**Kick-off: coaxial propulsion module for the agricultural multirotor**

Our spraying aircraft needs more lift at each arm end without longer arms. We want a coaxial propulsion module: two propellers turning against each other on one axis, with their motors and speed controllers, delivered as one tested unit. Volume is 800 modules a year.

**Performance**
- Rated lift is 35 kgf per module, with short peaks of 69.7 kgf.
- Input is 4.3 kW in the working hover, at 32 kgf.
- Propellers are 49 x 18 inch, because the arm spacing and flight calculations are fixed. They fold by hand without tools, and a folded blade stays where it is put, even with the module on its side.
- If one motor or controller fails, the other keeps running so that the pilot can land.

**Interfaces**
- The arm is a carbon tube, 50 mm outside and 46 mm inside. The module arrives on its outer 515 mm, which may be cross-drilled.
- The battery is 14S lithium: 51.8 V nominal, 61 V at most.
- Commands come by CAN or PWM. Power and signal leads are 1.7 m long and run inside the tube.
- Navigation lights show outboard, and one electrical fault must not put out all of them.

**Limits**
- Overall height is at most 350 mm, to suit the transport rack.
- Mass is at most 7 kg with propellers, leads and the tube piece.

**Environment**
- Air is at -20 to 55 °C, with dust, fertiliser and pesticide spray. The module is hosed down daily, so it must meet IPX6.

**Cost**
- Works cost is at most €950 a module, with tooling spread over the first 2,000 modules.

Operators work far from a workshop. A damaged propeller must come off with hand tools, and the grip on the arm must be easy to retighten.

## Design

## What 35 kgf asks of each rotor

Lifting 32 kgf (314 N) through a 1.22 m² disc takes about 3.2 kW in the ideal case, so 4.3 kW leaves a quarter for all losses. I estimate 2,000 rpm for this propeller. Half of 4.3 kW at that speed is 10 N m per rotor.

Thrust and torque rise with speed squared:

| Case | Speed | Torque per rotor |
|---|---|---|
| 35 kgf | 2,090 rpm | 10.9 N m |
| 69.7 kgf | 2,950 rpm | 21 to 22 N m |

At the peak each hub carries 342 N. A blade of about 266 g, centred 260 mm from the axis, pulls with 0.266 x 0.26 x 314² = 6.8 kN at 3,000 rpm. Its 171 N of lift acts 427 mm beyond the pivot, which gives 73 N m of flap moment before the pull relieves it.

## Fitting two rotors into 350 mm

The motors stand back to back, above and below the tube, so each has its own short shaft.

| Choice | Taken | Rejected | Why it loses |
|---|---|---|---|
| Drive | direct | small geared motor | each 3% of gear loss costs 130 W |
| Stator | 111 x 22 mm | 80 mm diameter | equal torque needs (111/80)² x 22 = 42 mm of stack; height becomes 352 mm |
| Motor cooling | air drawn through | sealed motor | winding heat must cross the housing |
| Controllers | on the tube, inboard | in the nose | the 119 mm cases don't fit the nose's 41 mm |
| Motor seat | one cheek slides | both cheeks fixed | the seat would hold the clamp open |
| Hinge squeeze | disc springs | nut alone | slight washer wear releases the blade |

From the tube's axis outward, the mount takes 57 mm, motor and lid 51.5, hub 36.5 and bolt end 11. That is 156 mm a side and 312 mm overall. The blade planes are 258 mm apart.

## Motor and thrust path

A winding of 77 rpm/V gives 60/(2π x 77) = 0.124 N m/A: 88 A at 35 kgf and 170 to 177 A at the peak. At 2,950 rpm the back-EMF is 38 V, which leaves 13 V at nominal battery voltage.

The stator has 36 slots against 42 magnets, with a 0.5 mm gap. The rotor cap's 18 vanes serve as spokes and fan. Air enters the base cover, passes the winding and leaves under the lid.

The hub is screwed to the cap, so propeller torque bypasses the shaft. Two 6002 bearings sit against steps in the base, 28 mm apart between centres. The upper rotor pulls away from its motor and the lower pushes toward it. The shaft's head and end retainer take one direction; a shim under the cap takes the other.

## A hinge that holds 6.8 kN but folds by hand

Each blade root turns on a 10 mm bolt between a hub base and a bridge, so the bolt is held at both ends. Pull and unrelieved flap moment put 6.2 kN on the base end of an upper bolt and on the bridge end of a lower one. The base end has the longer lever to the root sleeve, 6.5 mm, and there the bolt takes 40 N m. It is hardened to 46 HRC, where yield is around 1,200 MPa. An 8 mm shank would still bend at over 800 MPa (40 N m on 49.5 mm³), which leaves a factor of only 1.5; the 10 mm shank has 97 mm³ and bends at about 410 MPa, a third of yield.

Two disc springs squeeze the acetal washers with 660 N. At a friction coefficient of only 0.08, the hold is 2 x 0.08 x 660 N x 9 mm = 0.95 N m. A blade on its side needs 0.266 x 9.81 x 0.22 = 0.57 N m. The springs are pressed 0.46 mm in total, so 0.1 mm of wear costs only part of the squeeze. They stand on an 18 mm washer, because a 12 mm one would rest on a rim of just 0.6 mm round the bolt's bore. The bridge floats on pins, so the hub's posts take none of it.

## Gripping the carbon tube

Two clamp halves grip 66 mm of tube. Four M4 screws at about 1.9 kN put 3.8 kN in each side of the band. That presses the tube with 2π x 3.8 = 24 kN and holds over 110 N m at a friction coefficient of 0.2. Heat lowers this, because aluminium expands more than carbon; the grip left in a hot mount has still to be worked out. The rotor axis crosses the tube's, so steady thrust doesn't twist the joint; two cross screws back it up.

One cheek of each motor seat is screwed to one clamp half. The other slides on two bushes on the opposite half, so the clamp can be retightened without loosening the seat.

## Power, leads and water

Each motor has its own controller and supply leads. Twelve 100 V MOSFETs face the finned case through a thermal pad. At 10 W each and 3.1 K/W they stand 31 K above it. Bus capacitors are rated at 80 V. CAN and PWM inputs are isolated.

Three phase leads end in one sealed plug. Supply and signal leads run over the clamp, turn inside the nose and enter the tube through a rubber bung that covers its rim. Each controller feeds its own lamp circuit.

## Processes for 800 a year

The cost aim decides the mount. Clamp halves, seats and saddles, 4,800 pieces a year, are sawn from extrusions instead of milled from billet. Their sections must be constant; ends, windows, fitting faces and holes are milled.

| Pieces | Material | Process |
|---|---|---|
| Blade skin | woven carbon-epoxy (bakelite, a pressed thermoset, stands for it in the program) | heated matched moulds |
| Blade spar; core | carbon prepreg; foam | wound; moulded |
| Hub base, bridge | aluminium 7075-T6 | milled |
| Pivot bolt, shaft | stainless 420 | turned, hardened, ground |
| Rotor cap, motor base | aluminium 6061-T6 | turned, milled |
| Rotor ring | mild steel S235 | turned from tube, plated |
| Lamination | electrical steel M270-35A | compound die |
| Clamp half, seat, saddle | aluminium 6061-T6 | extruded, milled |
| Base cover | aluminium 5052-H32 | drawn; vents milled |
| Fan and controller lids | aluminium 5052-H32 | laser-cut |
| Controller case | aluminium 6061-T6 | milled |
| Nose cover; lenses | ASA; PC | injection moulded |
| Bung; phase boot | EPDM; silicone | rubber moulded |
| Boards | FR4 | placed and soldered |
| Root sleeve; friction washer | phosphor bronze; acetal | turned |
| Bearing spacer, retainer | stainless 303 | turned |
| Seat bush; pillar | aluminium 7075-T6; 6061-T6 | turned |
| Lid gasket; thermal pads | foam; silicone | die-cut |

Bearings, magnets, springs, screws, winding and tube are bought.

## Assembly and field repair

1. Build and balance each rotor bell, lower it over its stator, lock the retainer and screw on the seat.
2. Clamp the mount to the tube, then fit the motors.
3. Slide each controller onto its phase plug and clamp the pair round the tube.
4. Run the leads, fit the bung and close the nose.
5. Fit each propeller with four hub screws. They lie beside the 14 mm wide bridge, so the propeller comes off complete, with its hinges undisturbed.

## Check against the brief

| Target | Verdict |
|---|---|
| 35 kgf rated, 69.7 kgf peak | to be tested; warm magnets and iron saturation may take nearly all of the controller's 200 A; if they take more, the stator stack must grow |
| 4.3 kW at 32 kgf | to be tested |
| 49 x 18 inch propellers | met: 1,244.6 mm swept; section at 9.3° at 450 mm radius, so 2π x 450 x tan 9.3° = 463 mm or 18.2 inch of pitch |
| Folding, blade stays put | to be tested: 0.95 against 0.57 N m, on an assumed friction coefficient |
| One side fails | separate drives; one rotor gives 34.9 kgf at its peak, so landing only; 32 kgf takes 20 N m, about 161 A, and four times the hover's winding heat, so the time it can bear this must be worked out, then tested |
| Tube | met: 50 mm clamp, leads inside; they are drawn only to the tube's end and must be extended to their 1.7 m |
| 61 V | met for steady voltage, with 80 V capacitors and 100 V MOSFETs; surges to be tested |
| CAN or PWM | both provided; to be tested |
| Lights | two separate circuits; to be tested |
| 350 mm height | met: 312 mm |
| 7 kg | to be weighed: 5.4 kg planned; the sum of parts points to 6.2 kg, and must include the leads' full length |
| -20 to 55 °C | to be tested; case estimated at 85 °C in the hottest air |
| IPX6 | to be tested; controllers are sealed, but motors and lamp board are open and rely on varnish; dust, fertiliser and pesticide are to be tested on them and on the PC lenses |
| Field repair | met: four screws per propeller, four for the clamp |
| €950 | not costed; extruded mount parts and laser-cut lids serve it, but a full costing with tooling must precede release |

The pivot bolt bends at about 410 MPa, a third of its yield, but a break would throw a blade. The module is therefore released only after the bolt has passed a fatigue test in its hinge, under the repeated 6.8 kN pull and 73 N m flap moment. A folded upper blade clears the fan lid by only about 2.2 mm. Tolerances and hinge play must be summed against that gap; if they close it, the hub base must be taller. Two blades folded to the same side meet each other before they reach the posts.

design.py (build123d, millimetres) builds the pieces and their assembly, and ends with product, the parts list, where each made piece names the folder of its shop programs. Its other words: bodies: what moves as one, the first standing still; joins: how the copies of a body hold; joints: a tree, each at 0 in the pose drawn; holds_by: the pair that keeps a setting, or hand, or load; flexible: thin and springy; stops: copies that meet at the end of a range; cables: drawn only; order: each copy with the way it comes from, and how far; show: about six seconds of the product at work; stands: false if it is held, hung or bolted down; mounted: what a wall, door or bench holds; part_of: the larger machine; yearly: how many are made in a year; spec: the ratings, loads, sizes and flows of such a product; drives: what moves each axis; tools: tool points with their payload. Part 1 of 2:

FILE: design.py
"""Coaxial arm-end propulsion module for a 14S agricultural multirotor: two 111 x 22 outrunners back to back
two folding 49 x 18 inch propellers and two speed controllers on a 50 mm carbon tube."""
import functools
import math
from bisect import bisect

from build123d import *


UP = (Align.CENTER, Align.CENTER, Align.MIN)
DOWN = (Align.CENTER, Align.CENTER, Align.MAX)
LEAD_IN = 0.4

# ---- Arm tube and mount. Origin: where the rotor axis crosses the tube's; the tube runs along +y.
TUBE_D, TUBE_L, TUBE_WALL = 50, 515, 2
CLAMP_END = 33  # the clamp's half length; the tube ends flush with it
CLAMP_R, CLAMP_GAP, CLAMP_TIP = 29.5, 1.5, 27.5  # the band's tips are flat, under the pinch screws
LEG_IN, LEG_OUT, LEG_FOOT, LEG_TOP = 15, 25, 20.5, 46
BAND_W, WINDOW_W, WINDOW_H, WINDOW_R = 11, 16, 30, 4.2
EAR_END, EAR_TOP = 48, 28  # the ears that carry the nose cover
PINCH_Y, PINCH_Z, PINCH_SINK = 27.5, 30, 4  # close to the tube, so that the screws stretch the band and hardly bend it
SEAT_TOP, SEAT_W, SEAT_L, SEAT_DECK = 57, 64, 62, 5
CHEEK_FOOT, CHEEK_L, CHEEK_STEP = 27, 44, 2
# One cheek of a seat is screwed to its clamp half. The other stands clear, and slides on two bushes that are screwed to the other half:
# so the seat can't draw the clamp open, and the pinch screws can be tightened again at any time.
CHEEK_GAP, SEAT_BUSH_D, SEAT_BUSH_PLAY = 0.5, 12, 0.03
SEAT_SCREW_Y, SEAT_SCREW_Z, SEAT_SCREW_SINK = 13, 38, 4.2
SEAT_SLOT_L, SEAT_SLOT_W, SEAT_SLOT_Z = 22, 3.4, 49
MOTOR_PCD, MOTOR_SPIGOT_D, MOTOR_SPIGOT_H = 52, 38, 2
BUNG_L, BUNG_FLANGE, BUNG_SQUEEZE, BUNG_EDGE = 8, 3, 0.6, 2  # in the tube's front end: it covers the rim and grips the leads

# ---- Nose cover and lamps
NOSE_REAR, NOSE_FRONT, NOSE_BROW = -33.3, -74, -63
NOSE_W, NOSE_H, NOSE_FLAT, NOSE_SWELL_R, NOSE_WALL, NOSE_DRAFT = 54.8, 106, 35, 30.5, 2, 0.8
GROOVE_Z, GROOVE_W, GROOVE_DEPTH = 39, 8, 0.6
NOSE_SCREW_Y, NOSE_SCREW_Z = -43, 24.2
LAMP_Z, LAMP_PITCH, LAMP_W, LAMP_H, LAMP_RECESS = 34.6, 9.6, 8, 6, 0.4
LENS_W, LENS_H, LENS_FLANGE = 31, 9.5, 1.2
LAMP_BOARD_Y, LAMP_BOARD_W, LAMP_BOARD_H, LAMP_BOARD_T, LAMP_BOSS_Z = -62, 30, 78, 1.6, 15
PIPE_D, PIPE_L, PIPE_PLAY = 2.5, 9.5, 0.2
NOSE_SLOPE = math.degrees(math.atan2(NOSE_BROW - NOSE_FRONT, (NOSE_H - NOSE_FLAT) / 2))
LAMP_Y = NOSE_FRONT + (LAMP_Z - NOSE_FLAT / 2) * math.tan(math.radians(NOSE_SLOPE))

# ---- Motor. Heights count from the face that stands on the seat.
FOOT_D, FOOT_H = 62, 3.5
ARM_R, ARM_W, ARM_TOP, ARM_ANGLE = 53.5, 7, 7.5, 63  # four arms carry the vented cover
WAIST_R, WAIST_TOP, SHOULDER_R = 39.5, 8, 43
AIRWAY_IN, AIRWAY_OUT, AIRWAY_R = 19.5, 37.5, 5.2
SPOKE_W, RIB_W, SPOKE_TOP = 10, 4, 17
BOSS_D, BOSS_TOP, STEP_D = 37, 41, 28
GUIDE_D, GUIDE_FOOT, GUIDE_TOP = 19.6, 20, 25  # a land in the base keeps the loose spacer on the axis until the shaft is in
BEARING_BORE, BEARING_D, BEARING_W, BEARING_RACE_D = 15, 32, 9, 20.4  # ball bearing 6002-2RS C3
# Only the outer rings are pressed, with retaining compound for a hot base: that takes 4 to 9 um of the 11 to 25 of C3 clearance.
# The g5 journal slides through the inner rings, which the retainer clamps, so the bell comes off without loading the balls.
BEARING_LOW, BEARING_PRESS, JOURNAL_PLAY = 4, 0.02, 0.01
BEARING_SEAT_D, JOURNAL_D = BEARING_D - BEARING_PRESS, BEARING_BORE - JOURNAL_PLAY
BEARING_HIGH = BOSS_TOP - BEARING_W
COVER_R, COVER_T, COVER_CORNER, COVER_TOP, COVER_SCREW_R = 59, 1, 6, 11.5, 50.5
VENT_COUNT, VENT_IN, VENT_OUT, VENT_W = 60, 51, 57.6, 3
STATOR_D, STATOR_BORE, STATOR_FLAT, STATOR_FOOT, STATOR_PLAY = 111, 82, 40, 14.5, 0.1
SHEET_T, SHEETS = 0.35, 63  # a stack of 22 mm
SLOTS, YOKE_R, TOOTH_W, SHOE_R, SHOE_W = 36, 44, 3.6, 54, 7.4
STACK = SHEET_T * SHEETS
STATOR_TOP = STATOR_FOOT + STACK
COIL_IN, COIL_OUT, COIL_W_IN, COIL_W_OUT, COIL_END, COIL_PLAY = 44.5, 53.7, 7.5, 9.1, 3.5, 0.05
LINK_RING_R, LINK_RING_W, LINK_RING_FOOT = 47.5, 5, 9.5  # the coils' links and star point
RING_D, RING_BORE, RING_FOOT, RING_TOP = 120, 116.4, 12.5, 43
RING_SCREWS, RING_SCREW_Z = 8, 39.5
POLES, AIR_GAP, MAGNET_ARC, MAGNET_L = 42, 0.5, 7.2, 23
COMB_BORE, COMB_H, COMB_SLOT = 112.6, 1.5, 7.4  # a comb on the cap's spigot sets the magnets' pitch
CAP_R, CAP_FOOT, CAP_BORE, CAP_UNDER, CAP_RIM_TOP, CAP_TOP, CAP_PLAY = 61.5, 37.5, 109.4, 42, 44.5, 50, 0.1
VANES, VANE_T, VANE_ANGLE, VANE_R = 18, 2, 5, 3.3
PILOT_D, PILOT_TOP, PILOT_PLAY = 20, 55.5, 0.04  # the cap's pilot centres lid and hub
LID_D, LID_T = 126, 1.5
SHAFT_END, SHAFT_PRESS, SHAFT_HEAD_D, SHAFT_HEAD_T, SHAFT_HOLLOW, SHAFT_HOLLOW_L, SHAFT_FILLET = 4.8, 0.03, 19, 2, 8, 28, 0.5
SPACER_D, SPACER_BORE, RETAINER_D, RETAINER_T, SHIM_D, SHIM_T = 19, 15.2, 20, 4, 21, 1
LEAD_D, LEAD_PITCH, LEAD_Y = 5, 11.5, 46  # 10 AWG silicone wire

# ---- Folding hub. Heights count from the face that lies on the fan lid.
HUB_FOOT = CAP_TOP + LID_T
PIVOT = 40
HUB_PCD, HUB_W, HUB_L, HUB_CORNER, HUB_TOP, HUB_BORE, HUB_RECESS, HUB_SCREW_SEAT = 35, 42, 45, 15, 13, 10, 6.5, 7
EYE_R, EYE_TOP, NECK_W, NECK_R = 11.5, 10.5, 18, 5.2
POST_X, POST_D = 14.5, 12
POST_PIN_D, POST_PIN_H, POST_PIN_PLAY, BRIDGE_FLOAT = 6, 2.5, 0.1, 0.4  # the bridge floats on the posts' pins, so it follows the washers as they wear
WASHER_D, WASHER_BACK_D, WASHER_BORE, WASHER_T, WASHER_RIM = 34, 25, 10.3, 3, 1.5
ROOT_D, ROOT_T, ROOT_EDGE = 36.4, 14, 6.5
SLEEVE_D, SLEEVE_PLAY = 12, 0.2
BRIDGE_FOOT = EYE_TOP + 2 * WASHER_T + ROOT_T
BRIDGE_T, BRIDGE_EYE_R, BRIDGE_W, BRIDGE_BLEND, BRIDGE_CHAMFER = 6, 12, 14, 12, 1
FLUTE_L, FLUTE_W, FLUTE_DEPTH = 46, 7, 1.5
# The nut is set half a turn past first contact.
PIVOT_WASHER_T, DISC_D, DISC_BORE, DISC_T, DISC_FREE, DISC_TRAVEL = 1.6, 12.5, 6.2, 0.7, 1, 0.23  # DIN 2093 A 12.5
BOLT_D, BOLT_PLAY, BOLT_HEAD_D, BOLT_FLATS, BOLT_HEAD_T, BOLT_THREAD, BOLT_PROUD = 10, 0.04, 15, 12, 3.5, 6, 11
BOLT_POCKET_L, BOLT_POCKET_W, BOLT_POCKET_R, BOLT_SEAT = 16.5, 12.2, 2.2, 3.8  # keeps the bolt from turning
BOLT_SHANK = BRIDGE_FOOT + BRIDGE_T - BOLT_SEAT - 0.8
BOLT_L = BRIDGE_FOOT + BRIDGE_T + BOLT_PROUD - BOLT_SEAT
BOLT_RELIEF_D, BOLT_RELIEF_L, BOLT_CENTRE_D, BOLT_FILLET = 4.6, 2, 2.5, 0.5
DISC_JOINT = BRIDGE_FOOT + BRIDGE_T + PIVOT_WASHER_T + DISC_FREE - DISC_TRAVEL  # where the two springs' rims meet
BLADE_PLANE = SEAT_TOP + HUB_FOOT + EYE_TOP + WASHER_T + ROOT_T / 2
AXIS_Z = SEAT_TOP + HUB_FOOT + BRIDGE_FOOT + BRIDGE_T + BOLT_PROUD  # the tube's axis above the floor

# ---- Blade. Origin: the pivot, in the middle of the root; +x is outward and the leading edge is toward +y.
PROPELLER_D, FOLD = 1244.6, 112  # a folded blade stops on the hub's post
BLADE_L = 581.4  # pivot to the trailing corner of the tip, which sweeps the propeller's circle
TIP_RAKE, TRAILING_LAND, CAMBER, BLADE_STEP = 20, 1.2, 0.04, 11
# x, leading edge y and z, trailing edge y and z, thickness, share of aerofoil (0 is the rounded shank)
BLADE = [(0, 17.5, 0, -17.5, 0, 13.2, 0), (22, 18, 0, -17.5, 0, 13, 0), (35, 20, 1, -20, -2.5, 12, 0.25), (50, 24, 3.5, -29, -10, 11.5, 0.65),
         (65, 28, 6, -38.5, -16, 11, 0.95), (80, 30, 7.5, -44, -17.8, 10.5, 1), (100, 31, 7.5, -47, -18, 10, 1), (130, 31, 7.5, -48.5, -17.5, 9.5, 1),
         (180, 30.5, 7.5, -48.5, -13.5, 9, 1), (250, 28, 8, -46, -9.5, 8, 1), (330, 24.5, 8, -42.5, -5, 6.8, 1), (410, 20, 7.5, -38, -2, 5.6, 1),
         (480, 14, 7, -34, 0.5, 4.4, 1), (522, 9, 6, -32, 1, 3.6, 1), (550, 0, 2, -32.5, -1, 2.8, 1), (583, -12, -2.5, -34.5, -4.5, 2, 1)]
# The lay-up, from the inside: a foam core; a spar of unidirectional carbon prepreg, whose tapes run from its far end round the root's eye and back,
# with +-45 degree plies between them in the solid root; and a skin of 3K twill prepreg on each face, with nested strips in the edges and the tip.
SPAR_PLY, SPAR_PLIES, SKIN_PLY, SKIN_PLIES = 0.15, (0, 0, 0, 0), 0.26, (0, 45, 45, 0, 45)  # thickness, and each ply's degrees from the span
SPAR_CAP, SKIN = SPAR_PLY * len(SPAR_PLIES), SKIN_PLY * len(SKIN_PLIES)
SPAR = [(0, 0.14, 0.86), (66, 0.08, 0.72), (286, 0.08, 0.72), (495, 0.2, 0.5)]  # x, and the shares of the chord that it lies between
SPAR_EYE_D, SPAR_EYE_T = 26, 11
CORE_FROM, CORE_TO, CORE_CHORD, CORE_VENT_D = 66, 264, (0.15, 0.6), 1
PAIR_MOMENT, BELL_UNBALANCE = 15, 3  # g mm: the most between the two blades of a propeller, and in a bell (G2.5 at 3,000 rpm)

# ---- Speed controller, in the mount's coordinates, above the tube.
SADDLE_TOP, SADDLE_FLANGE, SADDLE_SEAT_W, SADDLE_W, SADDLE_PINCH = 26.5, 23, 32, 57, 0.6
CASE_W, CASE_FRONT, CASE_REAR, CASE_STEP, CASE_R = 54, 70, 189, 116, 2.5
CASE_TOP, TALL_TOP, FIN_TOP, FINS, FIN_T = 45, 60, 51.5, 9, 2
FIN_CUTS, FIN_CUT_W, RAMP_FROM, RAMP_TOP = (135, 153, 171), 2.5, 130, 58
LUG_X, LUG_YS, LUG_R, LUG_TOP, LUG_BLEND, PILLAR_D = 32, (88, 163), 4, 37, 3.2, 7
SEAM_Z, SEAM_W, SEAM_DEPTH = 38.5, 0.8, 0.5
SKIRT, REBATE_R, CASE_WALL, LAND_X, LAND_L = 1, 2.2, 3, 21.5, 9
ROOM_END_W, ROOM_END_L, ROOM_FLARE, ROOM_R, CEILING, TALL_CEILING = 39, 9, 7, 5.2, 42, 57.5
CASE_LID_T, CASE_LID_PLAY, GASKET_T, GASKET_FITTED, GASKET_W = 1.5, 0.2, 1.5, 1, 3.2
LID_SEAT = SADDLE_TOP + CASE_LID_T  # the lid lies flush with the rim, and the saddle backs it between its screws
REBATE_TOP = LID_SEAT + GASKET_FITTED
LID_SCREWS = [(x, y) for y in (76, 183) for x in (-23.3, 23.3)]
BOARD_SCREW_X, BOARD_SCREW_YS, BOARD_BOSS_R = 20.5, (99.2, 120, 162), 3
BOARD_SCREWS = [(side * BOARD_SCREW_X, y) for y in BOARD_SCREW_YS for side in (-1, 1)]
PAD_T, PAD_FITTED, PAD_SINK, PAD_W, PAD_L, PAD_R, PAD_PLAY = 1, 0.8, 0.4, 34, 61, 2.1, 0.4
# TOLT package, with its drain tab on top: 0.4 K/W to the tab and 2.7 through the pad, so the twelve stand 31 K over the case at the 120 W of full thrust.
FET_W, FET_L, FET_SPAN, FET_H, FET_LEG = 9.9, 10.1, 15, 2.3, 0.5
FET_COLUMNS, FET_ROWS = (-11.5, 0, 11.5), [122.5 + 16.5 * k for k in range(4)]
PAD_Y = sum(FET_ROWS) / len(FET_ROWS)
POWER_TOP = CEILING + PAD_SINK - PAD_FITTED - FET_H
POWER_T, POWER_FRONT, POWER_REAR, BOARD_W, BOARD_END_W = 2.4, 74.5, 184, 47, 38
LOGIC_T, LOGIC_FRONT, LOGIC_REAR, BOARD_GAP = 1, 95.5, 169, 4  # the logic board's parts face the lid
LOGIC_FOOT = POWER_TOP - POWER_T - BOARD_GAP - LOGIC_T
HEADER_AT, HEADER_W, HEADER_L = (20.5, 141), 3.4, 13  # 2 x 10 ways at 1.27
# Eleven bus capacitors bear 55 A of ripple, against 44 A at 35 kgf; a pad on their tops cools and steadies them.
CAN_D, CAN_H, CAN_PITCH, CAN_ROW_PITCH, CAN_PAD_T, CAN_PAD_W, CAN_PAD_L = 10, 16.5, 10.6, 9.2, 2, 34, 27
CAN_Y = BOARD_SCREW_YS[0]
CANS = [((k - (count - 1) / 2) * CAN_PITCH, CAN_Y + row * CAN_ROW_PITCH) for row, count in ((-1, 4), (0, 3), (1, 4)) for k in range(count)]
PHASE_Z, SUPPLY_Z, SUPPLY_X, SMALL_LEAD_Z, SMALL_LEAD_X = 49, 34.4, 12, 33, 3.3
LEAD_XS = (-LEAD_PITCH, 0, LEAD_PITCH)
GROMMET_HOLE, GROMMET_D, SMALL_GROMMET_HOLE, SMALL_GROMMET_D, SMALL_LEAD_D = 8, 11, 4.5, 6.5, 3
GROMMET_LIP, GROMMET_SQUEEZE = 1.5, 0.16
# The motor's three leads end in one boot. Its noses seal in the case's wall and snap behind it, and its 6.5 mm bullets mate inside, in terminals on the power board.
BOOT_HOLE, BOOT_SQUEEZE, BOOT_BARB_D, BOOT_BARB_L, BOOT_TIP_D = 9.5, 0.5, 10.8, 1.8, 8.5
BOOT_W, BOOT_H, BOOT_T, BOOT_SLEEVE_D, BOOT_SLEEVE_L = 35, 12, 4.5, 9.5, 4
PLUG_D, PLUG_L, PLUG_CUP_D, PLUG_CUP = 6.5, 14, 7.5, 7
TERMINAL_W, TERMINAL_Y = 9, 79.8
SUPPLY_PAD_X, SUPPLY_PAD_Y, SUPPLY_PAD_W, SUPPLY_PAD_L = CAN_PITCH, 90, 5, 9  # the supply leads lie flat on pads on the lid's side, between the capacitors' pins
SIGNAL_PAD, LAMP_PAD, LAMP_BOARD_PAD = (-8, 98), (6, 98), (4.5, 32)
LEAD_BEND, CHANNEL_Z, LANE_X = 3.1 * LEAD_D, 36.5, 10  # the leads' way between the clamp's legs
LANE_Z = CHANNEL_Z - 2 * LEAD_BEND

CLEARANCE = {2: 2.2, 2.5: 2.9, 3: 3.4, 4: 4.5, 5: 5.5, 6: 6.6}
TAP_DRILL = {2: 1.6, 2.5: 2.05, 3: 2.5, 4: 3.3, 5: 4.2, 6: 5}
PITCH = {2: 0.4, 2.5: 0.45, 3: 0.5, 4: 0.7, 5: 0.8, 6: 1}
COUNTERBORE = {4: 7.6, 5: 9.2}
THREAD_DEPTH = {"motor": 11, "board": 3.8, "lid": 6, "shaft": 12, "pillar": 13}


def polar(r, angle):
    return r * math.cos(math.radians(angle)), r * math.sin(math.radians(angle))


def level(z):
    return Plane.XY.offset(z)


def across(y):
    """A plane square to the tube, with x and z as its axes; its normal is -y."""
    return Plane.XZ.offset(-y)


def corners(sketch, test):
    return [v for v in sketch.vertices() if test(v.X, v.Y)]


def turned(points):
    """The solid that a half section (r, z) sweeps about z."""
    with BuildPart() as body:
        with BuildSketch(Plane.XZ):
            Polygon(*points, align=None)
        revolve(axis=Axis.Z)
    return body.part


def drilled_depth(d, depth):
    return depth + 2 * PITCH[d]


def tapped(d, depth):
    """The room of a blind tapped hole that goes down from z = 0, with the drill's lead and point."""
    r, deep = TAP_DRILL[d] / 2, drilled_depth(d, depth)
    return turned([(0, 0), (d / 2, 0), (d / 2, -depth), (r, -depth), (r, -deep), (0, -deep - r * math.tan(math.radians(20)))])


# ======== Blades
def station(x):
    """The blade's row at x, on curves that pass through the given rows and never overshoot them."""
    rates = [[(v - u) / (b[0] - a[0]) for u, v in zip(a, b)] for a, b in zip(BLADE, BLADE[1:])]
    slopes = [rates[0], *([2 * p * q / (p + q) if p * q > 0 else 0 for p, q in zip(a, b)] for a, b in zip(rates, rates[1:])), rates[-1]]
    k = min(max(bisect([row[0] for row in BLADE], x) - 1, 0), len(rates) - 1)
    h = BLADE[k + 1][0] - BLADE[k][0]
    t = (x - BLADE[k][0]) / h
    return [(1 + 2 * t) * (1 - t) ** 2 * a + t * (1 - t) ** 2 * h * p + t * t * (3 - 2 * t) * b + t * t * (t - 1) * h * q
            for a, b, p, q in zip(BLADE[k], BLADE[k + 1], slopes[k], slopes[k + 1])]


def camber_line(x, u):
    """y, z and half the thickness at the share u of the chord."""
    _, y0, z0, y1, z1, thick, foil = station(x)
    form = foil * 2.6 * math.sqrt(u) * (1 - u) + (1 - foil) * (4 * u * (1 - u)) ** 0.3
    rise = foil * CAMBER * (y0 - y1) * 4 * u * (1 - u)
    return y0 + (y1 - y0) * u, z0 + (z1 - z0) * u + rise, form * (thick - TRAILING_LAND / 3) / 2 + u * TRAILING_LAND / 2


def stations(start=0, end=BLADE[-1][0]):
    return [start + k * BLADE_STEP for k in range(round((end - start) / BLADE_STEP) + 1)]


def blade_section(x):
    shares = [(1 - math.cos(k * math.pi / 10)) / 2 for k in range(11)]
    line = [camber_line(x, u) for u in shares]
    points = [(x, y, z + h) for y, z, h in line[::-1]] + [(x, y, z - h) for y, z, h in line[1:]]
    return Wire([Edge.make_spline(points, parameters=list(range(len(points)))), Edge.make_line(points[-1], points[0])])


def inner_section(x, shares, depth, rounding=0.5):
    """A section between two shares of the chord, so deep under the blade's faces; rounding: 1 is an ellipse, less is squarer."""
    points = []
    for t in [k * math.pi / 8 for k in range(16)]:
        y, z, h = camber_line(x, shares[0] + (shares[1] - shares[0]) * (1 - math.cos(t)) / 2)
        points.append((x, y, z + math.copysign(abs(math.sin(t)) ** rounding, math.sin(t)) * (h - depth)))
    return Wire([Edge.make_spline(points[2:] + points[:2], periodic=True, parameters=list(range(17)))])


def spar_shares(x):
    a, b = next((a, b) for a, b in zip(SPAR, SPAR[1:]) if x <= b[0])
    t = (x - a[0]) / (b[0] - a[0])
    return [u + (v - u) * t * t * (3 - 2 * t) for u, v in zip(a[1:], b[1:])]


@functools.cache
def make_upper_core():
    with BuildPart() as core:  # PMI foam, 110 kg/m3, which bears 1.5 MPa at the heat of the cure
        add(Solid.make_loft([inner_section(x, CORE_CHORD, SKIN + SPAR_CAP, 0.25) for x in stations(CORE_FROM, CORE_TO)]))
    return core.part


@functools.cache
def spar_body():
    with BuildPart() as spar:
        Cylinder(SPAR_EYE_D / 2, SPAR_EYE_T, rotation=(0, 0, 180))
        add(Solid.make_loft([inner_section(x, spar_shares(x), SKIN) for x in stations(0, SPAR[-1][0])]))
        Cylinder(SLEEVE_D / 2, ROOT_T, rotation=(0, 0, 180), mode=Mode.SUBTRACT)
    return spar.part


@functools.cache
def make_upper_spar():
    with BuildPart() as spar:
        add(spar_body())
        add(make_upper_core(), mode=Mode.SUBTRACT)
        with Locations((CORE_TO - BLADE_STEP / 2, *camber_line(CORE_TO, sum(CORE_CHORD) / 2)[:2])):  # a needle hole lets the air out of the wrapped core
            Cylinder(CORE_VENT_D / 2, ROOT_T, align=UP, mode=Mode.SUBTRACT)
    return spar.part


@functools.cache
def blade_body():
    tip_y = station(BLADE_L)[3]
    with BuildPart() as blade:
        Cylinder(ROOT_D / 2, ROOT_T, rotation=(0, 0, 180))
        fillet(blade.edges().filter_by(GeomType.CIRCLE), ROOT_EDGE)
        add(Solid.make_loft([blade_section(x) for x in stations()]))
        split(bisect_by=Plane((BLADE_L, tip_y, 0), z_dir=(*polar(1, TIP_RAKE), 0)), keep=Keep.BOTTOM)
        Cylinder(SLEEVE_D / 2, ROOT_T, rotation=(0, 0, 180), mode=Mode.SUBTRACT)
    return blade.part


@functools.cache
def make_upper_blade():
    with BuildPart() as blade:  # the skin, cured round the spar in heated matched moulds
        add(blade_body())
        add(spar_body(), mode=Mode.SUBTRACT)
    return blade.part


def other_hand(part):
    with BuildPart() as mirrored:
        add(part)
        mirror(about=Plane.XZ, mode=Mode.REPLACE)
    return mirrored.part


def make_lower_blade():
    return other_hand(make_upper_blade())


def make_lower_spar():
    return other_hand(make_upper_spar())


def make_lower_core():
    return other_hand(make_upper_core())


def bush(outside, bore, length, edge=LEAD_IN):
    with BuildPart() as part:
        Cylinder(outside / 2, length, align=UP)
        Cylinder(bore / 2, length, align=UP, mode=Mode.SUBTRACT)
        if edge:
            chamfer(part.edges().filter_by(GeomType.CIRCLE), edge)
    return part.part


def make_root_sleeve():
    return bush(SLEEVE_D - SLEEVE_PLAY, BOLT_D, ROOT_T - 2 * SLEEVE_PLAY, 0.3)


# ======== Hub
def make_friction_washer():
    with BuildPart() as washer:
        Cylinder(WASHER_D / 2, WASHER_RIM, align=UP)
        with Locations((0, 0, WASHER_RIM)):
            Cone(WASHER_D / 2, WASHER_BACK_D / 2, WASHER_T - WASHER_RIM, align=UP)
        Cylinder(WASHER_BORE / 2, WASHER_T, align=UP, mode=Mode.SUBTRACT)
    return washer.part


PIVOTS = [(PIVOT, 0), (-PIVOT, 0)]
POSTS, POST_TOP = [(POST_X, 0), (-POST_X, 0)], BRIDGE_FOOT - BRIDGE_FLOAT
HUB_SCREWS = [polar(HUB_PCD / 2, 45 + 90 * k) for k in range(4)]


def hub_pad():
    with BuildSketch() as pad:
        RectangleRounded(HUB_W, HUB_L, HUB_CORNER)
    return pad.sketch


def hub_outline():
    with BuildSketch() as outline:
        RectangleRounded(HUB_W, HUB_L, HUB_CORNER)
        Rectangle(2 * PIVOT, NECK_W)
        with Locations(*PIVOTS):
            Circle(EYE_R)
        fillet(corners(outline, lambda x, y: abs(abs(y) - NECK_W / 2) < 0.01), NECK_R)
    return outline.sketch


def make_hub_base():
    with BuildPart() as hub:
        extrude(hub_outline(), EYE_TOP)
        extrude(hub_pad(), HUB_TOP)
        with Locations(*POSTS):
            Cylinder(POST_D / 2, POST_TOP, align=UP)
            Cylinder(POST_PIN_D / 2, POST_TOP + POST_PIN_H, align=UP)
        chamfer(hub.edges().group_by(Axis.Z)[-1], LEAD_IN)
        Cylinder(HUB_BORE / 2, HUB_TOP, align=UP, mode=Mode.SUBTRACT)
        Cylinder(PILOT_D / 2, HUB_RECESS, align=UP, mode=Mode.SUBTRACT)
        Cone(PILOT_D / 2 + LEAD_IN, PILOT_D / 2, LEAD_IN, align=UP, mode=Mode.SUBTRACT)
        with Locations(*PIVOTS):
            Cylinder(BOLT_D / 2, EYE_TOP, align=UP, mode=Mode.SUBTRACT)
        with BuildSketch():
            with Locations(*PIVOTS):
                RectangleRounded(BOLT_POCKET_L, BOLT_POCKET_W, BOLT_POCKET_R)
        extrude(amount=BOLT_SEAT, mode=Mode.SUBTRACT)
        with Locations(level(BOLT_SEAT)), Locations(*PIVOTS):
            Cone(BOLT_D / 2 + BOLT_FILLET, BOLT_D / 2, BOLT_FILLET, align=UP, mode=Mode.SUBTRACT)
        with Locations(level(HUB_TOP)), Locations(*HUB_SCREWS):
            CounterBoreHole(CLEARANCE[4] / 2, COUNTERBORE[4] / 2, HUB_TOP - HUB_SCREW_SEAT)
    return hub.part


def bridge_outline():
    with BuildSketch() as outline:
        Rectangle(2 * PIVOT, BRIDGE_W)
        with Locations(*PIVOTS):
            Circle(BRIDGE_EYE_R)
        fillet(corners(outline, lambda x, y: abs(abs(y) - BRIDGE_W / 2) < 0.01), BRIDGE_BLEND)
    return outline.sketch


def make_hub_bridge():
    with BuildPart() as bridge:
        extrude(bridge_outline(), BRIDGE_T)
        chamfer(bridge.edges().group_by(Axis.Z)[-1], BRIDGE_CHAMFER)
        with Locations(level(BRIDGE_T)), Locations(*PIVOTS):
            CounterSinkHole(BOLT_D / 2, BOLT_D / 2 + LEAD_IN, counter_sink_angle=90)
        with BuildSketch(level(BRIDGE_T)):
            SlotOverall(FLUTE_L, FLUTE_W)
        extrude(amount=-FLUTE_DEPTH, mode=Mode.SUBTRACT)
        with Locations(*POSTS):
            Cylinder((POST_PIN_D + POST_PIN_PLAY) / 2, POST_PIN_H, align=UP, mode=Mode.SUBTRACT)
    return bridge.part


def make_pivot_bolt():
    r, thread, relief = (BOLT_D - BOLT_PLAY) / 2, BOLT_THREAD / 2, BOLT_RELIEF_D / 2
    with BuildPart() as bolt:
        add(turned([(0, -BOLT_HEAD_T), (BOLT_HEAD_D / 2, -BOLT_HEAD_T), (BOLT_HEAD_D / 2, 0), (r, 0), (r, BOLT_SHANK - LEAD_IN), (r - LEAD_IN, BOLT_SHANK),
                    (relief, BOLT_SHANK), (relief, BOLT_SHANK + BOLT_RELIEF_L), (thread, BOLT_SHANK + BOLT_RELIEF_L), (thread, BOLT_L - 0.7), (thread - 0.7, BOLT_L),
                    (BOLT_CENTRE_D / 2, BOLT_L), (0, BOLT_L - BOLT_CENTRE_D / 2 / math.tan(math.radians(30)))]))
        fillet(bolt.edges().filter_by(GeomType.CIRCLE).filter_by_position(Axis.Z, 0, 0).sort_by(SortBy.RADIUS)[0], BOLT_FILLET)
        Box(2 * BOLT_HEAD_D, BOLT_FLATS, 2 * BOLT_L, mode=Mode.INTERSECT)
    return bolt.part


# ======== Rotor
def sector(r_in, r_out, angle, web, corner):
    """An opening about +x between two radial webs that stand the angle apart."""
    apex = web / 2 / math.sin(math.radians(angle / 2))
    far = polar(2 * r_out, angle / 2)
    with BuildSketch() as opening:
        Polygon((apex, 0), (apex + far[0], -far[1]), (apex + far[0], far[1]), align=None)
        Circle(r_out, mode=Mode.INTERSECT)
        if r_in:
            Circle(r_in, mode=Mode.SUBTRACT)
        fillet(corners(opening, lambda x, y: abs(y) > 0.01 or abs(x - apex) < 0.01), corner)
    return opening.sketch


def fan_channel(r_out):
    return sector(0, r_out, 360 / VANES, VANE_T, VANE_R)


def make_rotor_cap():
    spigot, pilot, comb = (RING_BORE - CAP_PLAY) / 2, (PILOT_D - PILOT_PLAY) / 2, CAP_FOOT - COMB_H
    with BuildPart() as cap:
        add(turned([(BEARING_BORE / 2, CAP_UNDER), (CAP_BORE / 2, CAP_UNDER), (CAP_BORE / 2, CAP_FOOT), (COMB_BORE / 2, CAP_FOOT), (COMB_BORE / 2, comb),
                    (spigot - 0.3, comb), (spigot, comb + 0.3), (spigot, RING_TOP),
                    (CAP_R, RING_TOP), (CAP_R, CAP_TOP), (pilot, CAP_TOP), (pilot, PILOT_TOP - LEAD_IN), (pilot - LEAD_IN, PILOT_TOP),
                    (BEARING_BORE / 2 + LEAD_IN, PILOT_TOP), (BEARING_BORE / 2, PILOT_TOP - LEAD_IN)]))
        with BuildSketch(level(CAP_FOOT)):
            with PolarLocations(spigot, POLES, MAGNET_ARC / 2):
                Rectangle(COMB_SLOT, COMB_SLOT)
        extrude(amount=-COMB_H, mode=Mode.SUBTRACT)
        for foot, r_out in ((CAP_RIM_TOP, CAP_R + 2 * VANE_R), (CAP_UNDER, CAP_BORE / 2 - 0.7)):  # fan channels, then the windows over the stator
            channel = fan_channel(r_out)
            with BuildSketch(level(foot)):
                with PolarLocations(0, VANES, VANE_ANGLE + 180 / VANES):
                    add(channel)
            extrude(amount=CAP_TOP - foot, mode=Mode.SUBTRACT)
        with Locations(level(CAP_TOP)), Locations(*HUB_SCREWS):
            Hole(4 / 2)
        with Locations(*RING_SCREW_PLACES):
            Cylinder(2 / 2, 6.5, align=DOWN, mode=Mode.SUBTRACT)
    return cap.part


RING_SCREW_PLACES = [Rot(0, 0, 360 * k / RING_SCREWS) * Pos(RING_D / 2, 0, RING_SCREW_Z) * Rot(0, 90, 0) for k in range(RING_SCREWS)]


def make_rotor_ring():
    with BuildPart() as ring:
        with Locations((0, 0, RING_FOOT)):
            add(bush(RING_D, RING_BORE, RING_TOP - RING_FOOT, 0.3), rotation=(0, 0, 180 / RING_SCREWS))
        with Locations(*RING_SCREW_PLACES):
            CounterSinkHole(CLEARANCE[2] / 2, 1.12 * 2, depth=3, counter_sink_angle=90)
    return ring.part


def lid_outline():
    with BuildSketch() as outline:
        Circle(LID_D / 2)
        Circle(PILOT_D / 2 + 0.15, mode=Mode.SUBTRACT)
        with Locations(*HUB_SCREWS):
            Circle(CLEARANCE[4] / 2, mode=Mode.SUBTRACT)
    return outline.sketch


def make_fan_lid():
    with BuildPart() as lid:
        extrude(lid_outline(), LID_T)
    return lid.part


def make_magnet():
    with BuildPart() as magnet:
        with BuildSketch(Plane.XZ):
            with Locations((STATOR_D / 2 + AIR_GAP, CAP_FOOT - MAGNET_L)):
                Rectangle((RING_BORE - STATOR_D) / 2 - AIR_GAP - 0.03, MAGNET_L, align=Align.MIN)
        revolve(axis=Axis.Z, revolution_arc=MAGNET_ARC)
    return magnet.part


def make_shaft():
    r, seat, top = JOURNAL_D / 2, (BEARING_BORE + SHAFT_PRESS) / 2, PILOT_TOP + SHAFT_HEAD_T
    floor = top - SHAFT_HOLLOW_L
    with BuildPart() as shaft:
        add(turned([(0, SHAFT_END), (r - 0.6, SHAFT_END), (r, SHAFT_END + 0.6), (r, CAP_UNDER), (seat, CAP_UNDER + 0.5), (seat, PILOT_TOP), (SHAFT_HEAD_D / 2, PILOT_TOP), (SHAFT_HEAD_D / 2, top),
                    (SHAFT_HOLLOW / 2, top), (SHAFT_HOLLOW / 2, floor), (0, floor - SHAFT_HOLLOW / 2 * math.tan(math.radians(20)))]))
        fillet(shaft.edges().filter_by(GeomType.CIRCLE).filter_by_position(Axis.Z, PILOT_TOP, PILOT_TOP).sort_by(SortBy.RADIUS)[0], SHAFT_FILLET)
        with Locations(Pos(0, 0, SHAFT_END) * Rot(180, 0, 0)):
            add(tapped(6, THREAD_DEPTH["shaft"]), mode=Mode.SUBTRACT)
    return shaft.part


def make_bearing_spacer():
    """As long as the step between the base's bearing seats, within 0.03: that and 0.02 of heat stay inside the bearings' 0.1 of end play."""
    return bush(SPACER_D, SPACER_BORE, BEARING_HIGH - BEARING_LOW - BEARING_W, 0.3)


def make_retainer():
    return bush(RETAINER_D, CLEARANCE[6], RETAINER_T, 0.3)


# ======== Stator
MOTOR_SCREWS = [polar(MOTOR_PCD / 2, 45 + 90 * k) for k in range(4)]
COVER_SCREWS = [polar(COVER_SCREW_R, ARM_ANGLE + 90 * k) for k in range(4)]
FLAT_ANGLE = 45  # the flat that keys the stack lies over a spoke


def arm_outline():
    with BuildSketch() as outline:
        Circle(WAIST_R)
        for angle in (ARM_ANGLE, ARM_ANGLE + 90):
            SlotOverall(2 * ARM_R, ARM_W, rotation=angle)
        fillet(corners(outline, lambda x, y: abs(math.hypot(x, y) - WAIST_R) < 0.01 and abs(y) > 0.01), 5.2)
    return outline.sketch


def airway(web):
    return sector(AIRWAY_IN, AIRWAY_OUT, 90, web, AIRWAY_R)


def make_motor_base():
    seat, spigot, bore, step = (STATOR_BORE - STATOR_PLAY) / 2, (MOTOR_SPIGOT_D - PILOT_PLAY) / 2, BEARING_SEAT_D / 2, STEP_D / 2
    with BuildPart() as base:
        add(turned([(bore + LEAD_IN, -MOTOR_SPIGOT_H), (spigot - LEAD_IN, -MOTOR_SPIGOT_H), (spigot, LEAD_IN - MOTOR_SPIGOT_H), (spigot, 0), (FOOT_D / 2, 0), (FOOT_D / 2, FOOT_H),
                    (ARM_R + 1, FOOT_H), (ARM_R + 1, ARM_TOP), (SHOULDER_R, ARM_TOP), (SHOULDER_R, STATOR_FOOT), (seat, STATOR_FOOT), (seat, STATOR_TOP - 0.6), (seat - 0.6, STATOR_TOP),
                    (BOSS_D / 2, STATOR_TOP), (BOSS_D / 2, BOSS_TOP), (bore + LEAD_IN, BOSS_TOP), (bore, BOSS_TOP - LEAD_IN), (bore, BEARING_HIGH), (step, BEARING_HIGH),
                    (step, GUIDE_TOP), (GUIDE_D / 2, GUIDE_TOP), (GUIDE_D / 2, GUIDE_FOOT + 1), (GUIDE_D / 2 + 1, GUIDE_FOOT), (step, GUIDE_FOOT),
                    (step, BEARING_LOW + BEARING_W), (bore, BEARING_LOW + BEARING_W), (bore, LEAD_IN - MOTOR_SPIGOT_H)]))
        arms = arm_outline()
        with BuildSketch(level(FOOT_H)):
            Circle(ARM_R + 2)
            add(arms, mode=Mode.SUBTRACT)
        extrude(amount=WAIST_TOP - FOOT_H, mode=Mode.SUBTRACT)
        for foot, top, web in ((0, SPOKE_TOP, SPOKE_W), (SPOKE_TOP, STATOR_TOP, RIB_W)):
            opening = airway(web)
            with BuildSketch(level(foot)):
                with PolarLocations(0, 4):
                    add(opening)
            extrude(amount=top - foot, mode=Mode.SUBTRACT)
        with Locations(Rot(0, 0, FLAT_ANGLE) * Pos(STATOR_FLAT - STATOR_PLAY / 2, 0, STATOR_FOOT)):
            Box(4, 30, STACK, align=(Align.MIN, Align.CENTER, Align.MIN), mode=Mode.SUBTRACT)
        with Locations(*[Pos(x, y, 0) * Rot(180, 0, 0) for x, y in MOTOR_SCREWS]):
            add(tapped(5, THREAD_DEPTH["motor"]), mode=Mode.SUBTRACT)
        with Locations(*COVER_SCREWS):
            Cylinder(2.5 / 2, ARM_TOP, align=UP, mode=Mode.SUBTRACT)
    return base.part


def vent_angles():
    """Vents run all round the cover's edge, but for the screws and the phase leads."""
    angles = [(ARM_ANGLE + 360 * k / VENT_COUNT) % 360 for k in range(VENT_COUNT)]
    return [a for a in angles if (a - ARM_ANGLE) % 90 and abs(a - 90) > 24]


def cover_shell(inset):
    """The dish as a solid, so far inside its outer face."""
    foot = FOOT_H - COVER_T + inset
    with BuildPart() as dish:
        with Locations((0, 0, foot)):
            Cylinder(COVER_R - inset, COVER_TOP - foot, align=UP)
        fillet(dish.edges().sort_by(Axis.Z)[0], COVER_CORNER - inset)
    return dish.part


def make_base_cover():
    with BuildPart() as cover:
        add(cover_shell(0))
        add(cover_shell(COVER_T), mode=Mode.SUBTRACT)
        with BuildSketch():
            Circle(FOOT_D / 2 + 0.3)
            with Locations(*COVER_SCREWS):
                Circle(CLEARANCE[2.5] / 2)
            with Locations(*[(x, LEAD_Y) for x in LEAD_XS]):
                Circle(GROMMET_HOLE / 2)
            with Locations(*[Rot(0, 0, a) * Pos((VENT_IN + VENT_OUT) / 2, 0) for a in vent_angles()]):
                SlotOverall(VENT_OUT - VENT_IN, VENT_W)
        extrude(amount=COVER_TOP, mode=Mode.SUBTRACT)
    return cover.part


def lamination_outline():
    with BuildSketch() as outline:
        Circle(YOKE_R)
        with PolarLocations(YOKE_R - 1, SLOTS):
            Rectangle(SHOE_R - YOKE_R + 2, TOOTH_W, align=(Align.MIN, Align.CENTER))
        with PolarLocations(SHOE_R, SLOTS):
            Rectangle(3, SHOE_W, align=(Align.MIN, Align.CENTER))
        Circle(STATOR_D / 2, mode=Mode.INTERSECT)
        with BuildSketch(mode=Mode.SUBTRACT):
            Circle(STATOR_BORE / 2)
            with Locations(Rot(0, 0, FLAT_ANGLE) * Pos(STATOR_FLAT, 0)):
                Rectangle(4, 30, align=(Align.MIN, Align.CENTER), mode=Mode.SUBTRACT)
    return outline.sketch


def make_lamination():
    with BuildPart() as sheet:
        extrude(lamination_outline(), SHEET_T)
    return sheet.part


def make_winding():
    middle = STATOR_FOOT + STACK / 2
    with BuildPart() as coil:
        for r, width in ((COIL_IN, COIL_W_IN), (COIL_OUT, COIL_W_OUT)):
            with BuildSketch(Plane.YZ.offset(r)):
                with Locations((0, middle)):
                    RectangleRounded(width, STACK + 2 * COIL_END, 0.4 * width)
        loft(ruled=True)
        with Locations((COIL_IN, 0, middle)):
            Box(COIL_OUT, TOOTH_W + 2 * COIL_PLAY, STACK + 2 * COIL_PLAY, mode=Mode.SUBTRACT)
    with BuildPart() as winding:
        with Locations((0, 0, LINK_RING_FOOT)):
            add(bush(2 * LINK_RING_R + LINK_RING_W, 2 * LINK_RING_R - LINK_RING_W, STATOR_FOOT - COIL_END - LINK_RING_FOOT + 0.5, 0), rotation=(0, 0, 180 / SLOTS))
        with PolarLocations(0, SLOTS):
            add(coil.part)
    return winding.part


# ======== Mount
SEAT_SCREWS = [(y, z) for z in (SEAT_SCREW_Z, -SEAT_SCREW_Z) for y in (-SEAT_SCREW_Y, SEAT_SCREW_Y)]
WINDOW_YS = [side * (BAND_W + WINDOW_W) / 2 for side in (-1, 1)]


def clamp_section():
    with BuildSketch() as section:
        Circle(CLAMP_R)
        Rectangle(2 * CLAMP_R, 2 * CLAMP_TIP, mode=Mode.INTERSECT)
        with Locations(*[((LEG_IN + LEG_OUT) / 2, side * (LEG_FOOT + LEG_TOP) / 2) for side in (1, -1)]):
            Rectangle(LEG_OUT - LEG_IN, LEG_TOP - LEG_FOOT)
        Circle(TUBE_D / 2, mode=Mode.SUBTRACT)
        split(bisect_by=Plane.YZ.offset(CLAMP_GAP / 2))
        fillet(corners(section, lambda x, y: abs(math.hypot(x, y) - CLAMP_R) < 0.01 and x > LEG_IN - 0.01 and abs(y) > 1), 1)
        fillet(corners(section, lambda x, y: abs(abs(y) - LEG_TOP) < 0.01 or abs(abs(y) - LEG_FOOT) < 0.01 and x > LEG_OUT - 0.01), 0.6)
    return section.sketch


def make_clamp_half():
    with BuildPart() as half:
        extrude(across(CLAMP_END) * clamp_section(), CLAMP_END + EAR_END, dir=(0, -1, 0))
        with BuildSketch(across(-CLAMP_END)):
            Rectangle(4 * LEG_TOP, 4 * LEG_TOP)
            with Locations(*[(LEG_IN, side * (LEG_FOOT + EAR_TOP) / 2) for side in (1, -1)]):
                Rectangle(LEG_OUT, EAR_TOP - LEG_FOOT, align=(Align.MIN, Align.CENTER), mode=Mode.SUBTRACT)
        extrude(amount=EAR_END, mode=Mode.SUBTRACT)
        with BuildSketch(Plane.YZ):
            with Locations(*[(y, 0) for y in WINDOW_YS]):
                RectangleRounded(WINDOW_W, WINDOW_H, WINDOW_R)
            Circle(4 / 2)  # anti-twist screw
            with Locations(*SEAT_SCREWS):
                Circle(5 / 2)
            with Locations((NOSE_SCREW_Y, NOSE_SCREW_Z), (NOSE_SCREW_Y, -NOSE_SCREW_Z)):
                Circle(3 / 2)
            with Locations((-PINCH_Y, -PINCH_Z), (PINCH_Y, -PINCH_Z)):
                Circle(4 / 2)
        extrude(amount=CLAMP_R + 1, mode=Mode.SUBTRACT)
        with Locations(Plane.YZ.offset(LEG_OUT)), Locations((-PINCH_Y, PINCH_Z), (PINCH_Y, PINCH_Z)):
            CounterBoreHole(CLEARANCE[4] / 2, COUNTERBORE[4] / 2, PINCH_SINK, depth=LEG_OUT)
    return half.part


def seat_section(stock=0):
    """stock: left on the faces that are milled. The cheek toward -x is the one that stands clear."""
    deck, shoulder, top = SEAT_TOP - SEAT_DECK, LEG_TOP - stock, SEAT_TOP + stock

    def cheek(inner):
        return [(LEG_OUT - CHEEK_STEP, deck), (LEG_OUT - CHEEK_STEP, shoulder), (inner, shoulder), (inner, CHEEK_FOOT + 0.6 + stock), (inner + 0.6 + stock, CHEEK_FOOT),
                (SEAT_W / 2 - 1, CHEEK_FOOT), (SEAT_W / 2, CHEEK_FOOT + 1), (SEAT_W / 2, top)]
    with BuildSketch() as section:
        Polygon(*cheek(LEG_OUT - stock), *[(-x, z) for x, z in cheek(LEG_OUT + CHEEK_GAP - stock)[::-1]], align=None)
    return section.sketch


def make_motor_seat():
    with BuildPart() as seat:
        extrude(across(SEAT_L / 2) * seat_section(), SEAT_L, dir=(0, -1, 0))
        with Locations(*[(0, side * (CHEEK_L + SEAT_L) / 2, LEG_TOP) for side in (1, -1)]):
            Box(SEAT_W, SEAT_L, LEG_TOP, align=DOWN, mode=Mode.SUBTRACT)
        with Locations(level(SEAT_TOP)):
            CounterSinkHole(MOTOR_SPIGOT_D / 2, MOTOR_SPIGOT_D / 2 + LEAD_IN, depth=SEAT_DECK, counter_sink_angle=90)
            with Locations(*MOTOR_SCREWS):
                Hole(CLEARANCE[5] / 2, SEAT_DECK)
        with BuildSketch(Plane.YZ):
            with Locations((0, SEAT_SLOT_Z)):
                SlotOverall(SEAT_SLOT_L, SEAT_SLOT_W)
        extrude(amount=SEAT_W, both=True, mode=Mode.SUBTRACT)
        with Locations(Plane.YZ.offset(SEAT_W / 2)), Locations(*SEAT_SCREWS[:2]):
            CounterBoreHole(CLEARANCE[5] / 2, COUNTERBORE[5] / 2, SEAT_SCREW_SINK, depth=SEAT_W / 2 - LEG_OUT)
        with Locations(*[Pos(-SEAT_W / 2, y, z) * Rot(0, -90, 0) for y, z in SEAT_SCREWS[:2]]):
            Hole(SEAT_BUSH_D / 2, SEAT_W / 2 - LEG_OUT)
    return seat.part


SEAT_BUSH_L = SEAT_W / 2 - LEG_OUT


def make_seat_bush():
    with BuildPart() as slider:
        Cylinder((SEAT_BUSH_D - SEAT_BUSH_PLAY) / 2, SEAT_BUSH_L, align=UP)
        chamfer(slider.edges().filter_by(GeomType.CIRCLE), LEAD_IN)
        with Locations(level(SEAT_BUSH_L)):
            CounterBoreHole(CLEARANCE[5] / 2, COUNTERBORE[5] / 2, SEAT_SCREW_SINK)
    return slider.part


def make_lead_bung():
    """Drawn free: the tube squeezes it onto the six leads, and its flange takes their pull. It points along -z from the tube's end."""
    r = (TUBE_D + BUNG_SQUEEZE) / 2 - TUBE_WALL
    with BuildPart() as bung:
        add(turned([(0, -BUNG_L), (r - 1, -BUNG_L), (r, 2 - BUNG_L), (r, 0), (TUBE_D / 2, 0), (TUBE_D / 2, BUNG_FLANGE), (0, BUNG_FLANGE)]))
        fillet(bung.edges().group_by(Axis.Z)[-1], BUNG_EDGE)
        with Locations(level(BUNG_FLANGE)):
            with GridLocations(2 * LANE_X, 2 * LANE_Z, 2, 2):
                Hole(LEAD_D / 2)
            with GridLocations(0, 2 * LANE_Z, 1, 2):
                Hole(SMALL_LEAD_D / 2)
    return bung.part


def make_arm_tube():
    with BuildPart() as tube:
        with BuildSketch(across(-CLAMP_END)):
            Circle(TUBE_D / 2)
            Circle(TUBE_D / 2 - TUBE_WALL, mode=Mode.SUBTRACT)
        extrude(amount=-TUBE_L)
        Cylinder(4.1 / 2, 2 * TUBE_D, rotation=(0, 90, 0), mode=Mode.SUBTRACT)  # for the anti-twist screws
    return tube.part


# ======== Nose cover
def nose_front(inset):
    """All that lies behind the three front facets, so far inside them."""
    slope = math.radians(NOSE_SLOPE)
    knee, far = NOSE_FLAT / 2 - inset * math.tan(slope / 2), NOSE_H
    with BuildPart() as prism:
        with BuildSketch(Plane.YZ):
            y = NOSE_FRONT + inset
            Polygon((y, -knee), (y + (far - knee) * math.tan(slope), -far), (0, -far), (0, far), (y + (far - knee) * math.tan(slope), far), (y, knee), align=None)
        extrude(amount=NOSE_W, both=True)
    return prism.part

def nose_shape(inset):
    """The cover's outside, or with its wall as the inset the room in it."""
    with BuildPart() as shape:
        for y in (NOSE_REAR, NOSE_FRONT - 1):
            less = inset + (NOSE_REAR - y) * math.tan(math.radians(NOSE_DRAFT))
            with BuildSketch(across(y)):
                RectangleRounded(NOSE_W - 2 * less, NOSE_H - 2 * less, 1 if inset else 2)
                Circle(NOSE_SWELL_R - less)
                with GridLocations(NOSE_W - 2 * less, 2 * GROOVE_Z, 2, 2):
                    Rectangle(2 * GROOVE_DEPTH, GROOVE_W + 2 * less, mode=Mode.SUBTRACT)
        loft(ruled=True)
        add(nose_front(inset), mode=Mode.INTERSECT)
        if inset:
            fillet(shape.faces().filter_by(lambda face: face.normal_at().Y < -0.5).edges(), NOSE_WALL / 4)
    return shape.part


def nose_bosses():
    foot, top = NOSE_FRONT + NOSE_WALL / 2, LAMP_BOARD_Y
    with BuildPart() as bosses:  # carry the lamp board
        with Locations(across(top)), Locations((0, LAMP_BOSS_Z), (0, -LAMP_BOSS_Z)):
            Cone(2.1, 2.2, top - foot, align=UP)
            Cone(0.9, 0.8, top - NOSE_FRONT - NOSE_WALL + 0.3, align=UP, mode=Mode.SUBTRACT)
    return bosses.part


def nose_windows():
    with BuildPart() as windows:
        with BuildSketch(across(NOSE_FRONT)):
            with GridLocations(LAMP_PITCH, 2 * LAMP_Z, 3, 2):
                SlotOverall(LAMP_W + 0.3, LAMP_H + 0.8)
            Circle((PIPE_D + PIPE_PLAY) / 2)
        extrude(amount=NOSE_FRONT - NOSE_BROW)
        add(nose_front(NOSE_WALL), mode=Mode.SUBTRACT)
    with BuildPart() as recesses:
        with BuildSketch(across(NOSE_FRONT)):
            with GridLocations(0, 2 * LAMP_Z, 1, 2):
                SlotOverall(2 * LAMP_PITCH + LAMP_W + 2, LAMP_H + 2.4)
        extrude(amount=NOSE_FRONT - NOSE_BROW)
        add(nose_front(LAMP_RECESS), mode=Mode.SUBTRACT)
        add(windows.part)
    return recesses.part


def nose_moulding():
    with BuildPart() as cover:
        add(nose_shape(0))
        add(nose_shape(NOSE_WALL), mode=Mode.SUBTRACT)
        add(nose_bosses())
        add(nose_windows(), mode=Mode.SUBTRACT)
    return cover.part


def make_nose_cover():
    with BuildPart() as cover:
        add(nose_moulding())
        with Locations(*[(0, NOSE_SCREW_Y, side * NOSE_SCREW_Z) for side in (1, -1)]):
            Cylinder(CLEARANCE[3] / 2, 2 * NOSE_W, rotation=(0, 90, 0), mode=Mode.SUBTRACT)
    return cover.part


def make_lamp_lens():
    with BuildPart() as lens:
        with BuildSketch():
            RectangleRounded(LENS_W, LENS_H, 3)
        extrude(amount=-LENS_FLANGE)
        with BuildSketch():
            with GridLocations(LAMP_PITCH, 0, 3, 1):
                SlotOverall(LAMP_W, LAMP_H)
        extrude(amount=NOSE_WALL)
    return lens.part


def lamp_board_outline():
    with BuildSketch() as outline:
        RectangleRounded(LAMP_BOARD_W, LAMP_BOARD_H, 2)
        with Locations((0, LAMP_BOSS_Z), (0, -LAMP_BOSS_Z)):
            Circle(2.4 / 2, mode=Mode.SUBTRACT)
    return outline.sketch


def make_lamp_board():
    with BuildPart() as board:
        extrude(lamp_board_outline(), LAMP_BOARD_T)
    return board.part


# ======== Speed controller
CASE_MID, CASE_L = (CASE_FRONT + CASE_REAR) / 2, CASE_REAR - CASE_FRONT
LUGS = [(side * LUG_X, y) for y in LUG_YS for side in (-1, 1)]
FIN_XS = [(k / (FINS - 1) - 0.5) * (CASE_W - FIN_T) for k in range(FINS)]
CASE_GROMMETS, SMALL_GROMMETS = [(side * SUPPLY_X, SUPPLY_Z) for side in (-1, 1)], [(side * SMALL_LEAD_X, SMALL_LEAD_Z) for side in (-1, 1)]
CASE_HOLES = [*[(spot, GROMMET_HOLE) for spot in CASE_GROMMETS], *[(spot, SMALL_GROMMET_HOLE) for spot in SMALL_GROMMETS], *[((x, PHASE_Z), BOOT_HOLE) for x in LEAD_XS]]


def case_outline(inset=0, corner=CASE_R):
    with BuildSketch() as outline:
        with Locations((0, CASE_MID)):
            RectangleRounded(CASE_W - 2 * inset, CASE_L - 2 * inset, corner)
    return outline.sketch


def lug_outline():
    body = case_outline()
    with BuildSketch() as outline:
        add(body)
        with Locations(*[(0, y) for y in LUG_YS]):
            SlotCenterToCenter(2 * LUG_X, 2 * LUG_R)
        fillet(corners(outline, lambda x, y: abs(abs(x) - CASE_W / 2) < 0.01 and min(abs(y - lug) for lug in LUG_YS) < LUG_R + 0.01), LUG_BLEND)
    return outline.sketch


def room_outline(rear=None, inset=0):
    """The room in the case, narrower at its ends where the lid's screws stand; cut short at rear for the tall part."""
    front, back = CASE_FRONT + CASE_WALL + inset, CASE_REAR - CASE_WALL - inset
    end, wide = ROOM_END_W / 2 - inset, CASE_W / 2 - CASE_WALL - inset
    side = [(end, front), (end, front + ROOM_END_L), (wide, front + ROOM_END_L + ROOM_FLARE)]
    side += [(wide, rear)] if rear else [(wide, back - ROOM_END_L - ROOM_FLARE), (end, back - ROOM_END_L), (end, back)]
    with BuildSketch() as outline:
        Polygon(*side, *[(-x, y) for x, y in side[::-1]], align=None)
        fillet(outline.vertices(), ROOM_R)
    return outline.sketch


def gasket_seat(inset=0):
    """The gasket's ledge. It passes inside the four corner lands that the lid is screwed down on."""
    front, back, end, wide = CASE_FRONT + SKIRT + inset, CASE_REAR - SKIRT - inset, LAND_X - inset, CASE_W / 2 - SKIRT - inset
    side = [(end, front), (end, front + LAND_L), (wide, front + LAND_L + wide - end), (wide, back - LAND_L - wide + end), (end, back - LAND_L), (end, back)]
    with BuildSketch() as outline:
        Polygon(*side, *[(-x, y) for x, y in side[::-1]], align=None)
        fillet(outline.vertices(), REBATE_R)
    return outline.sketch


def front_boss():
    """The front pair of board pads run up to the tall part's ceiling, so they blend into the wall with the room's radius."""
    wall, at = CASE_W / 2 - CASE_WALL, Vector(BOARD_SCREW_X, BOARD_SCREW_YS[0])
    back = BOARD_SCREW_X - wall + ROOM_R
    reach = math.sqrt((BOARD_BOSS_R + ROOM_R) ** 2 - back ** 2)
    touch = [at + Vector(-back, side * reach).normalized() * BOARD_BOSS_R for side in (-1, 1)]
    with BuildSketch() as boss:
        with BuildLine():
            RadiusArc((wall, at.Y - reach), touch[0], -ROOM_R)
            ThreePointArc(touch[0], at - Vector(BOARD_BOSS_R, 0), touch[1])
            RadiusArc(touch[1], (wall, at.Y + reach), -ROOM_R)
            Line((wall, at.Y + reach), (wall, at.Y - reach))
        make_face()
        mirror(about=Plane.YZ)
    return boss.sketch


def tall_outline():
    room, bosses = room_outline(CASE_STEP - 2), front_boss()
    with BuildSketch() as outline:
        add(room)
        add(bosses, mode=Mode.SUBTRACT)
    return outline.sketch


def ceiling_outline():
    """The room above the power board, round the six pads that carry it."""
    room, bosses, rear = room_outline(), front_boss(), BOARD_SCREWS[2:]
    with BuildSketch() as outline:
        add(room)
        with Locations(*[(x + math.copysign(5, x), y) for x, y in rear]):
            SlotCenterToCenter(10, 2 * BOARD_BOSS_R, mode=Mode.SUBTRACT)
        fillet(corners(outline, lambda x, y: abs(abs(x) - CASE_W / 2 + CASE_WALL) < 0.01 and min(abs(y - at) for _, at in rear) < BOARD_BOSS_R + 0.01), 2.1)
        add(bosses, mode=Mode.SUBTRACT)
    return outline.sketch


def pad_recess():
    with BuildSketch() as outline:
        with Locations((0, PAD_Y)):
            RectangleRounded(PAD_W + PAD_PLAY, PAD_L + PAD_PLAY, PAD_R)
    return outline.sketch


def make_controller_case():
    with BuildPart() as case:
        extrude(level(SADDLE_TOP) * case_outline(), TALL_TOP - SADDLE_TOP)
        extrude(level(SADDLE_TOP) * lug_outline(), LUG_TOP - SADDLE_TOP)
        with BuildSketch(Plane.YZ):
            Polygon((CASE_STEP, TALL_TOP), (CASE_STEP, RAMP_TOP), (RAMP_FROM, FIN_TOP), (CASE_REAR, FIN_TOP), (CASE_REAR, TALL_TOP), align=None)
            with Locations(*[(y, CASE_TOP) for y in FIN_CUTS]):
                Rectangle(FIN_CUT_W, TALL_TOP - CASE_TOP, align=(Align.CENTER, Align.MIN))
        extrude(amount=CASE_W, both=True, mode=Mode.SUBTRACT)
        with BuildSketch(level(CASE_TOP)):
            with Locations(*[((a + b) / 2, CASE_STEP + CASE_L / 2) for a, b in zip(FIN_XS, FIN_XS[1:])]):
                RectangleRounded(FIN_XS[1] - FIN_XS[0] - FIN_T, CASE_L, 2)
        extrude(amount=TALL_TOP - CASE_TOP, mode=Mode.SUBTRACT)
        for outline, top in ((case_outline(SKIRT, REBATE_R), LID_SEAT), (gasket_seat(), REBATE_TOP), (room_outline(), POWER_TOP), (ceiling_outline(), CEILING),
                             (pad_recess(), CEILING + PAD_SINK), (tall_outline(), TALL_CEILING)):
            extrude(level(SADDLE_TOP) * outline, top - SADDLE_TOP, dir=(0, 0, 1), mode=Mode.SUBTRACT)
        with BuildSketch(level(SEAM_Z)):
            with GridLocations(CASE_W, 0, 2, 1):
                Rectangle(2 * SEAM_DEPTH, 4 * CASE_REAR)
        extrude(amount=SEAM_W, mode=Mode.SUBTRACT)
        with Locations(level(LUG_TOP)), Locations(*LUGS):
            Hole(CLEARANCE[4] / 2)
        for spots, z, kind in ((LID_SCREWS, LID_SEAT, "lid"), (BOARD_SCREWS, POWER_TOP, "board")):
            with Locations(*[Pos(x, y, z) * Rot(180, 0, 0) for x, y in spots]):
                add(tapped(2.5, THREAD_DEPTH[kind]), mode=Mode.SUBTRACT)
        with BuildSketch(across(CASE_FRONT)):
            for spot, d in CASE_HOLES:
                with Locations(spot):
                    Circle(d / 2)
        extrude(amount=-CASE_WALL - 1, mode=Mode.SUBTRACT)
    return case.part


def case_lid_outline():
    plate = case_outline(SKIRT + CASE_LID_PLAY, REBATE_R)
    with BuildSketch() as outline:
        add(plate)
        with Locations(*LID_SCREWS):
            Circle(CLEARANCE[2.5] / 2, mode=Mode.SUBTRACT)
    return outline.sketch


def make_controller_lid():
    with BuildPart() as lid:
        extrude(case_lid_outline(), CASE_LID_T)
    return lid.part
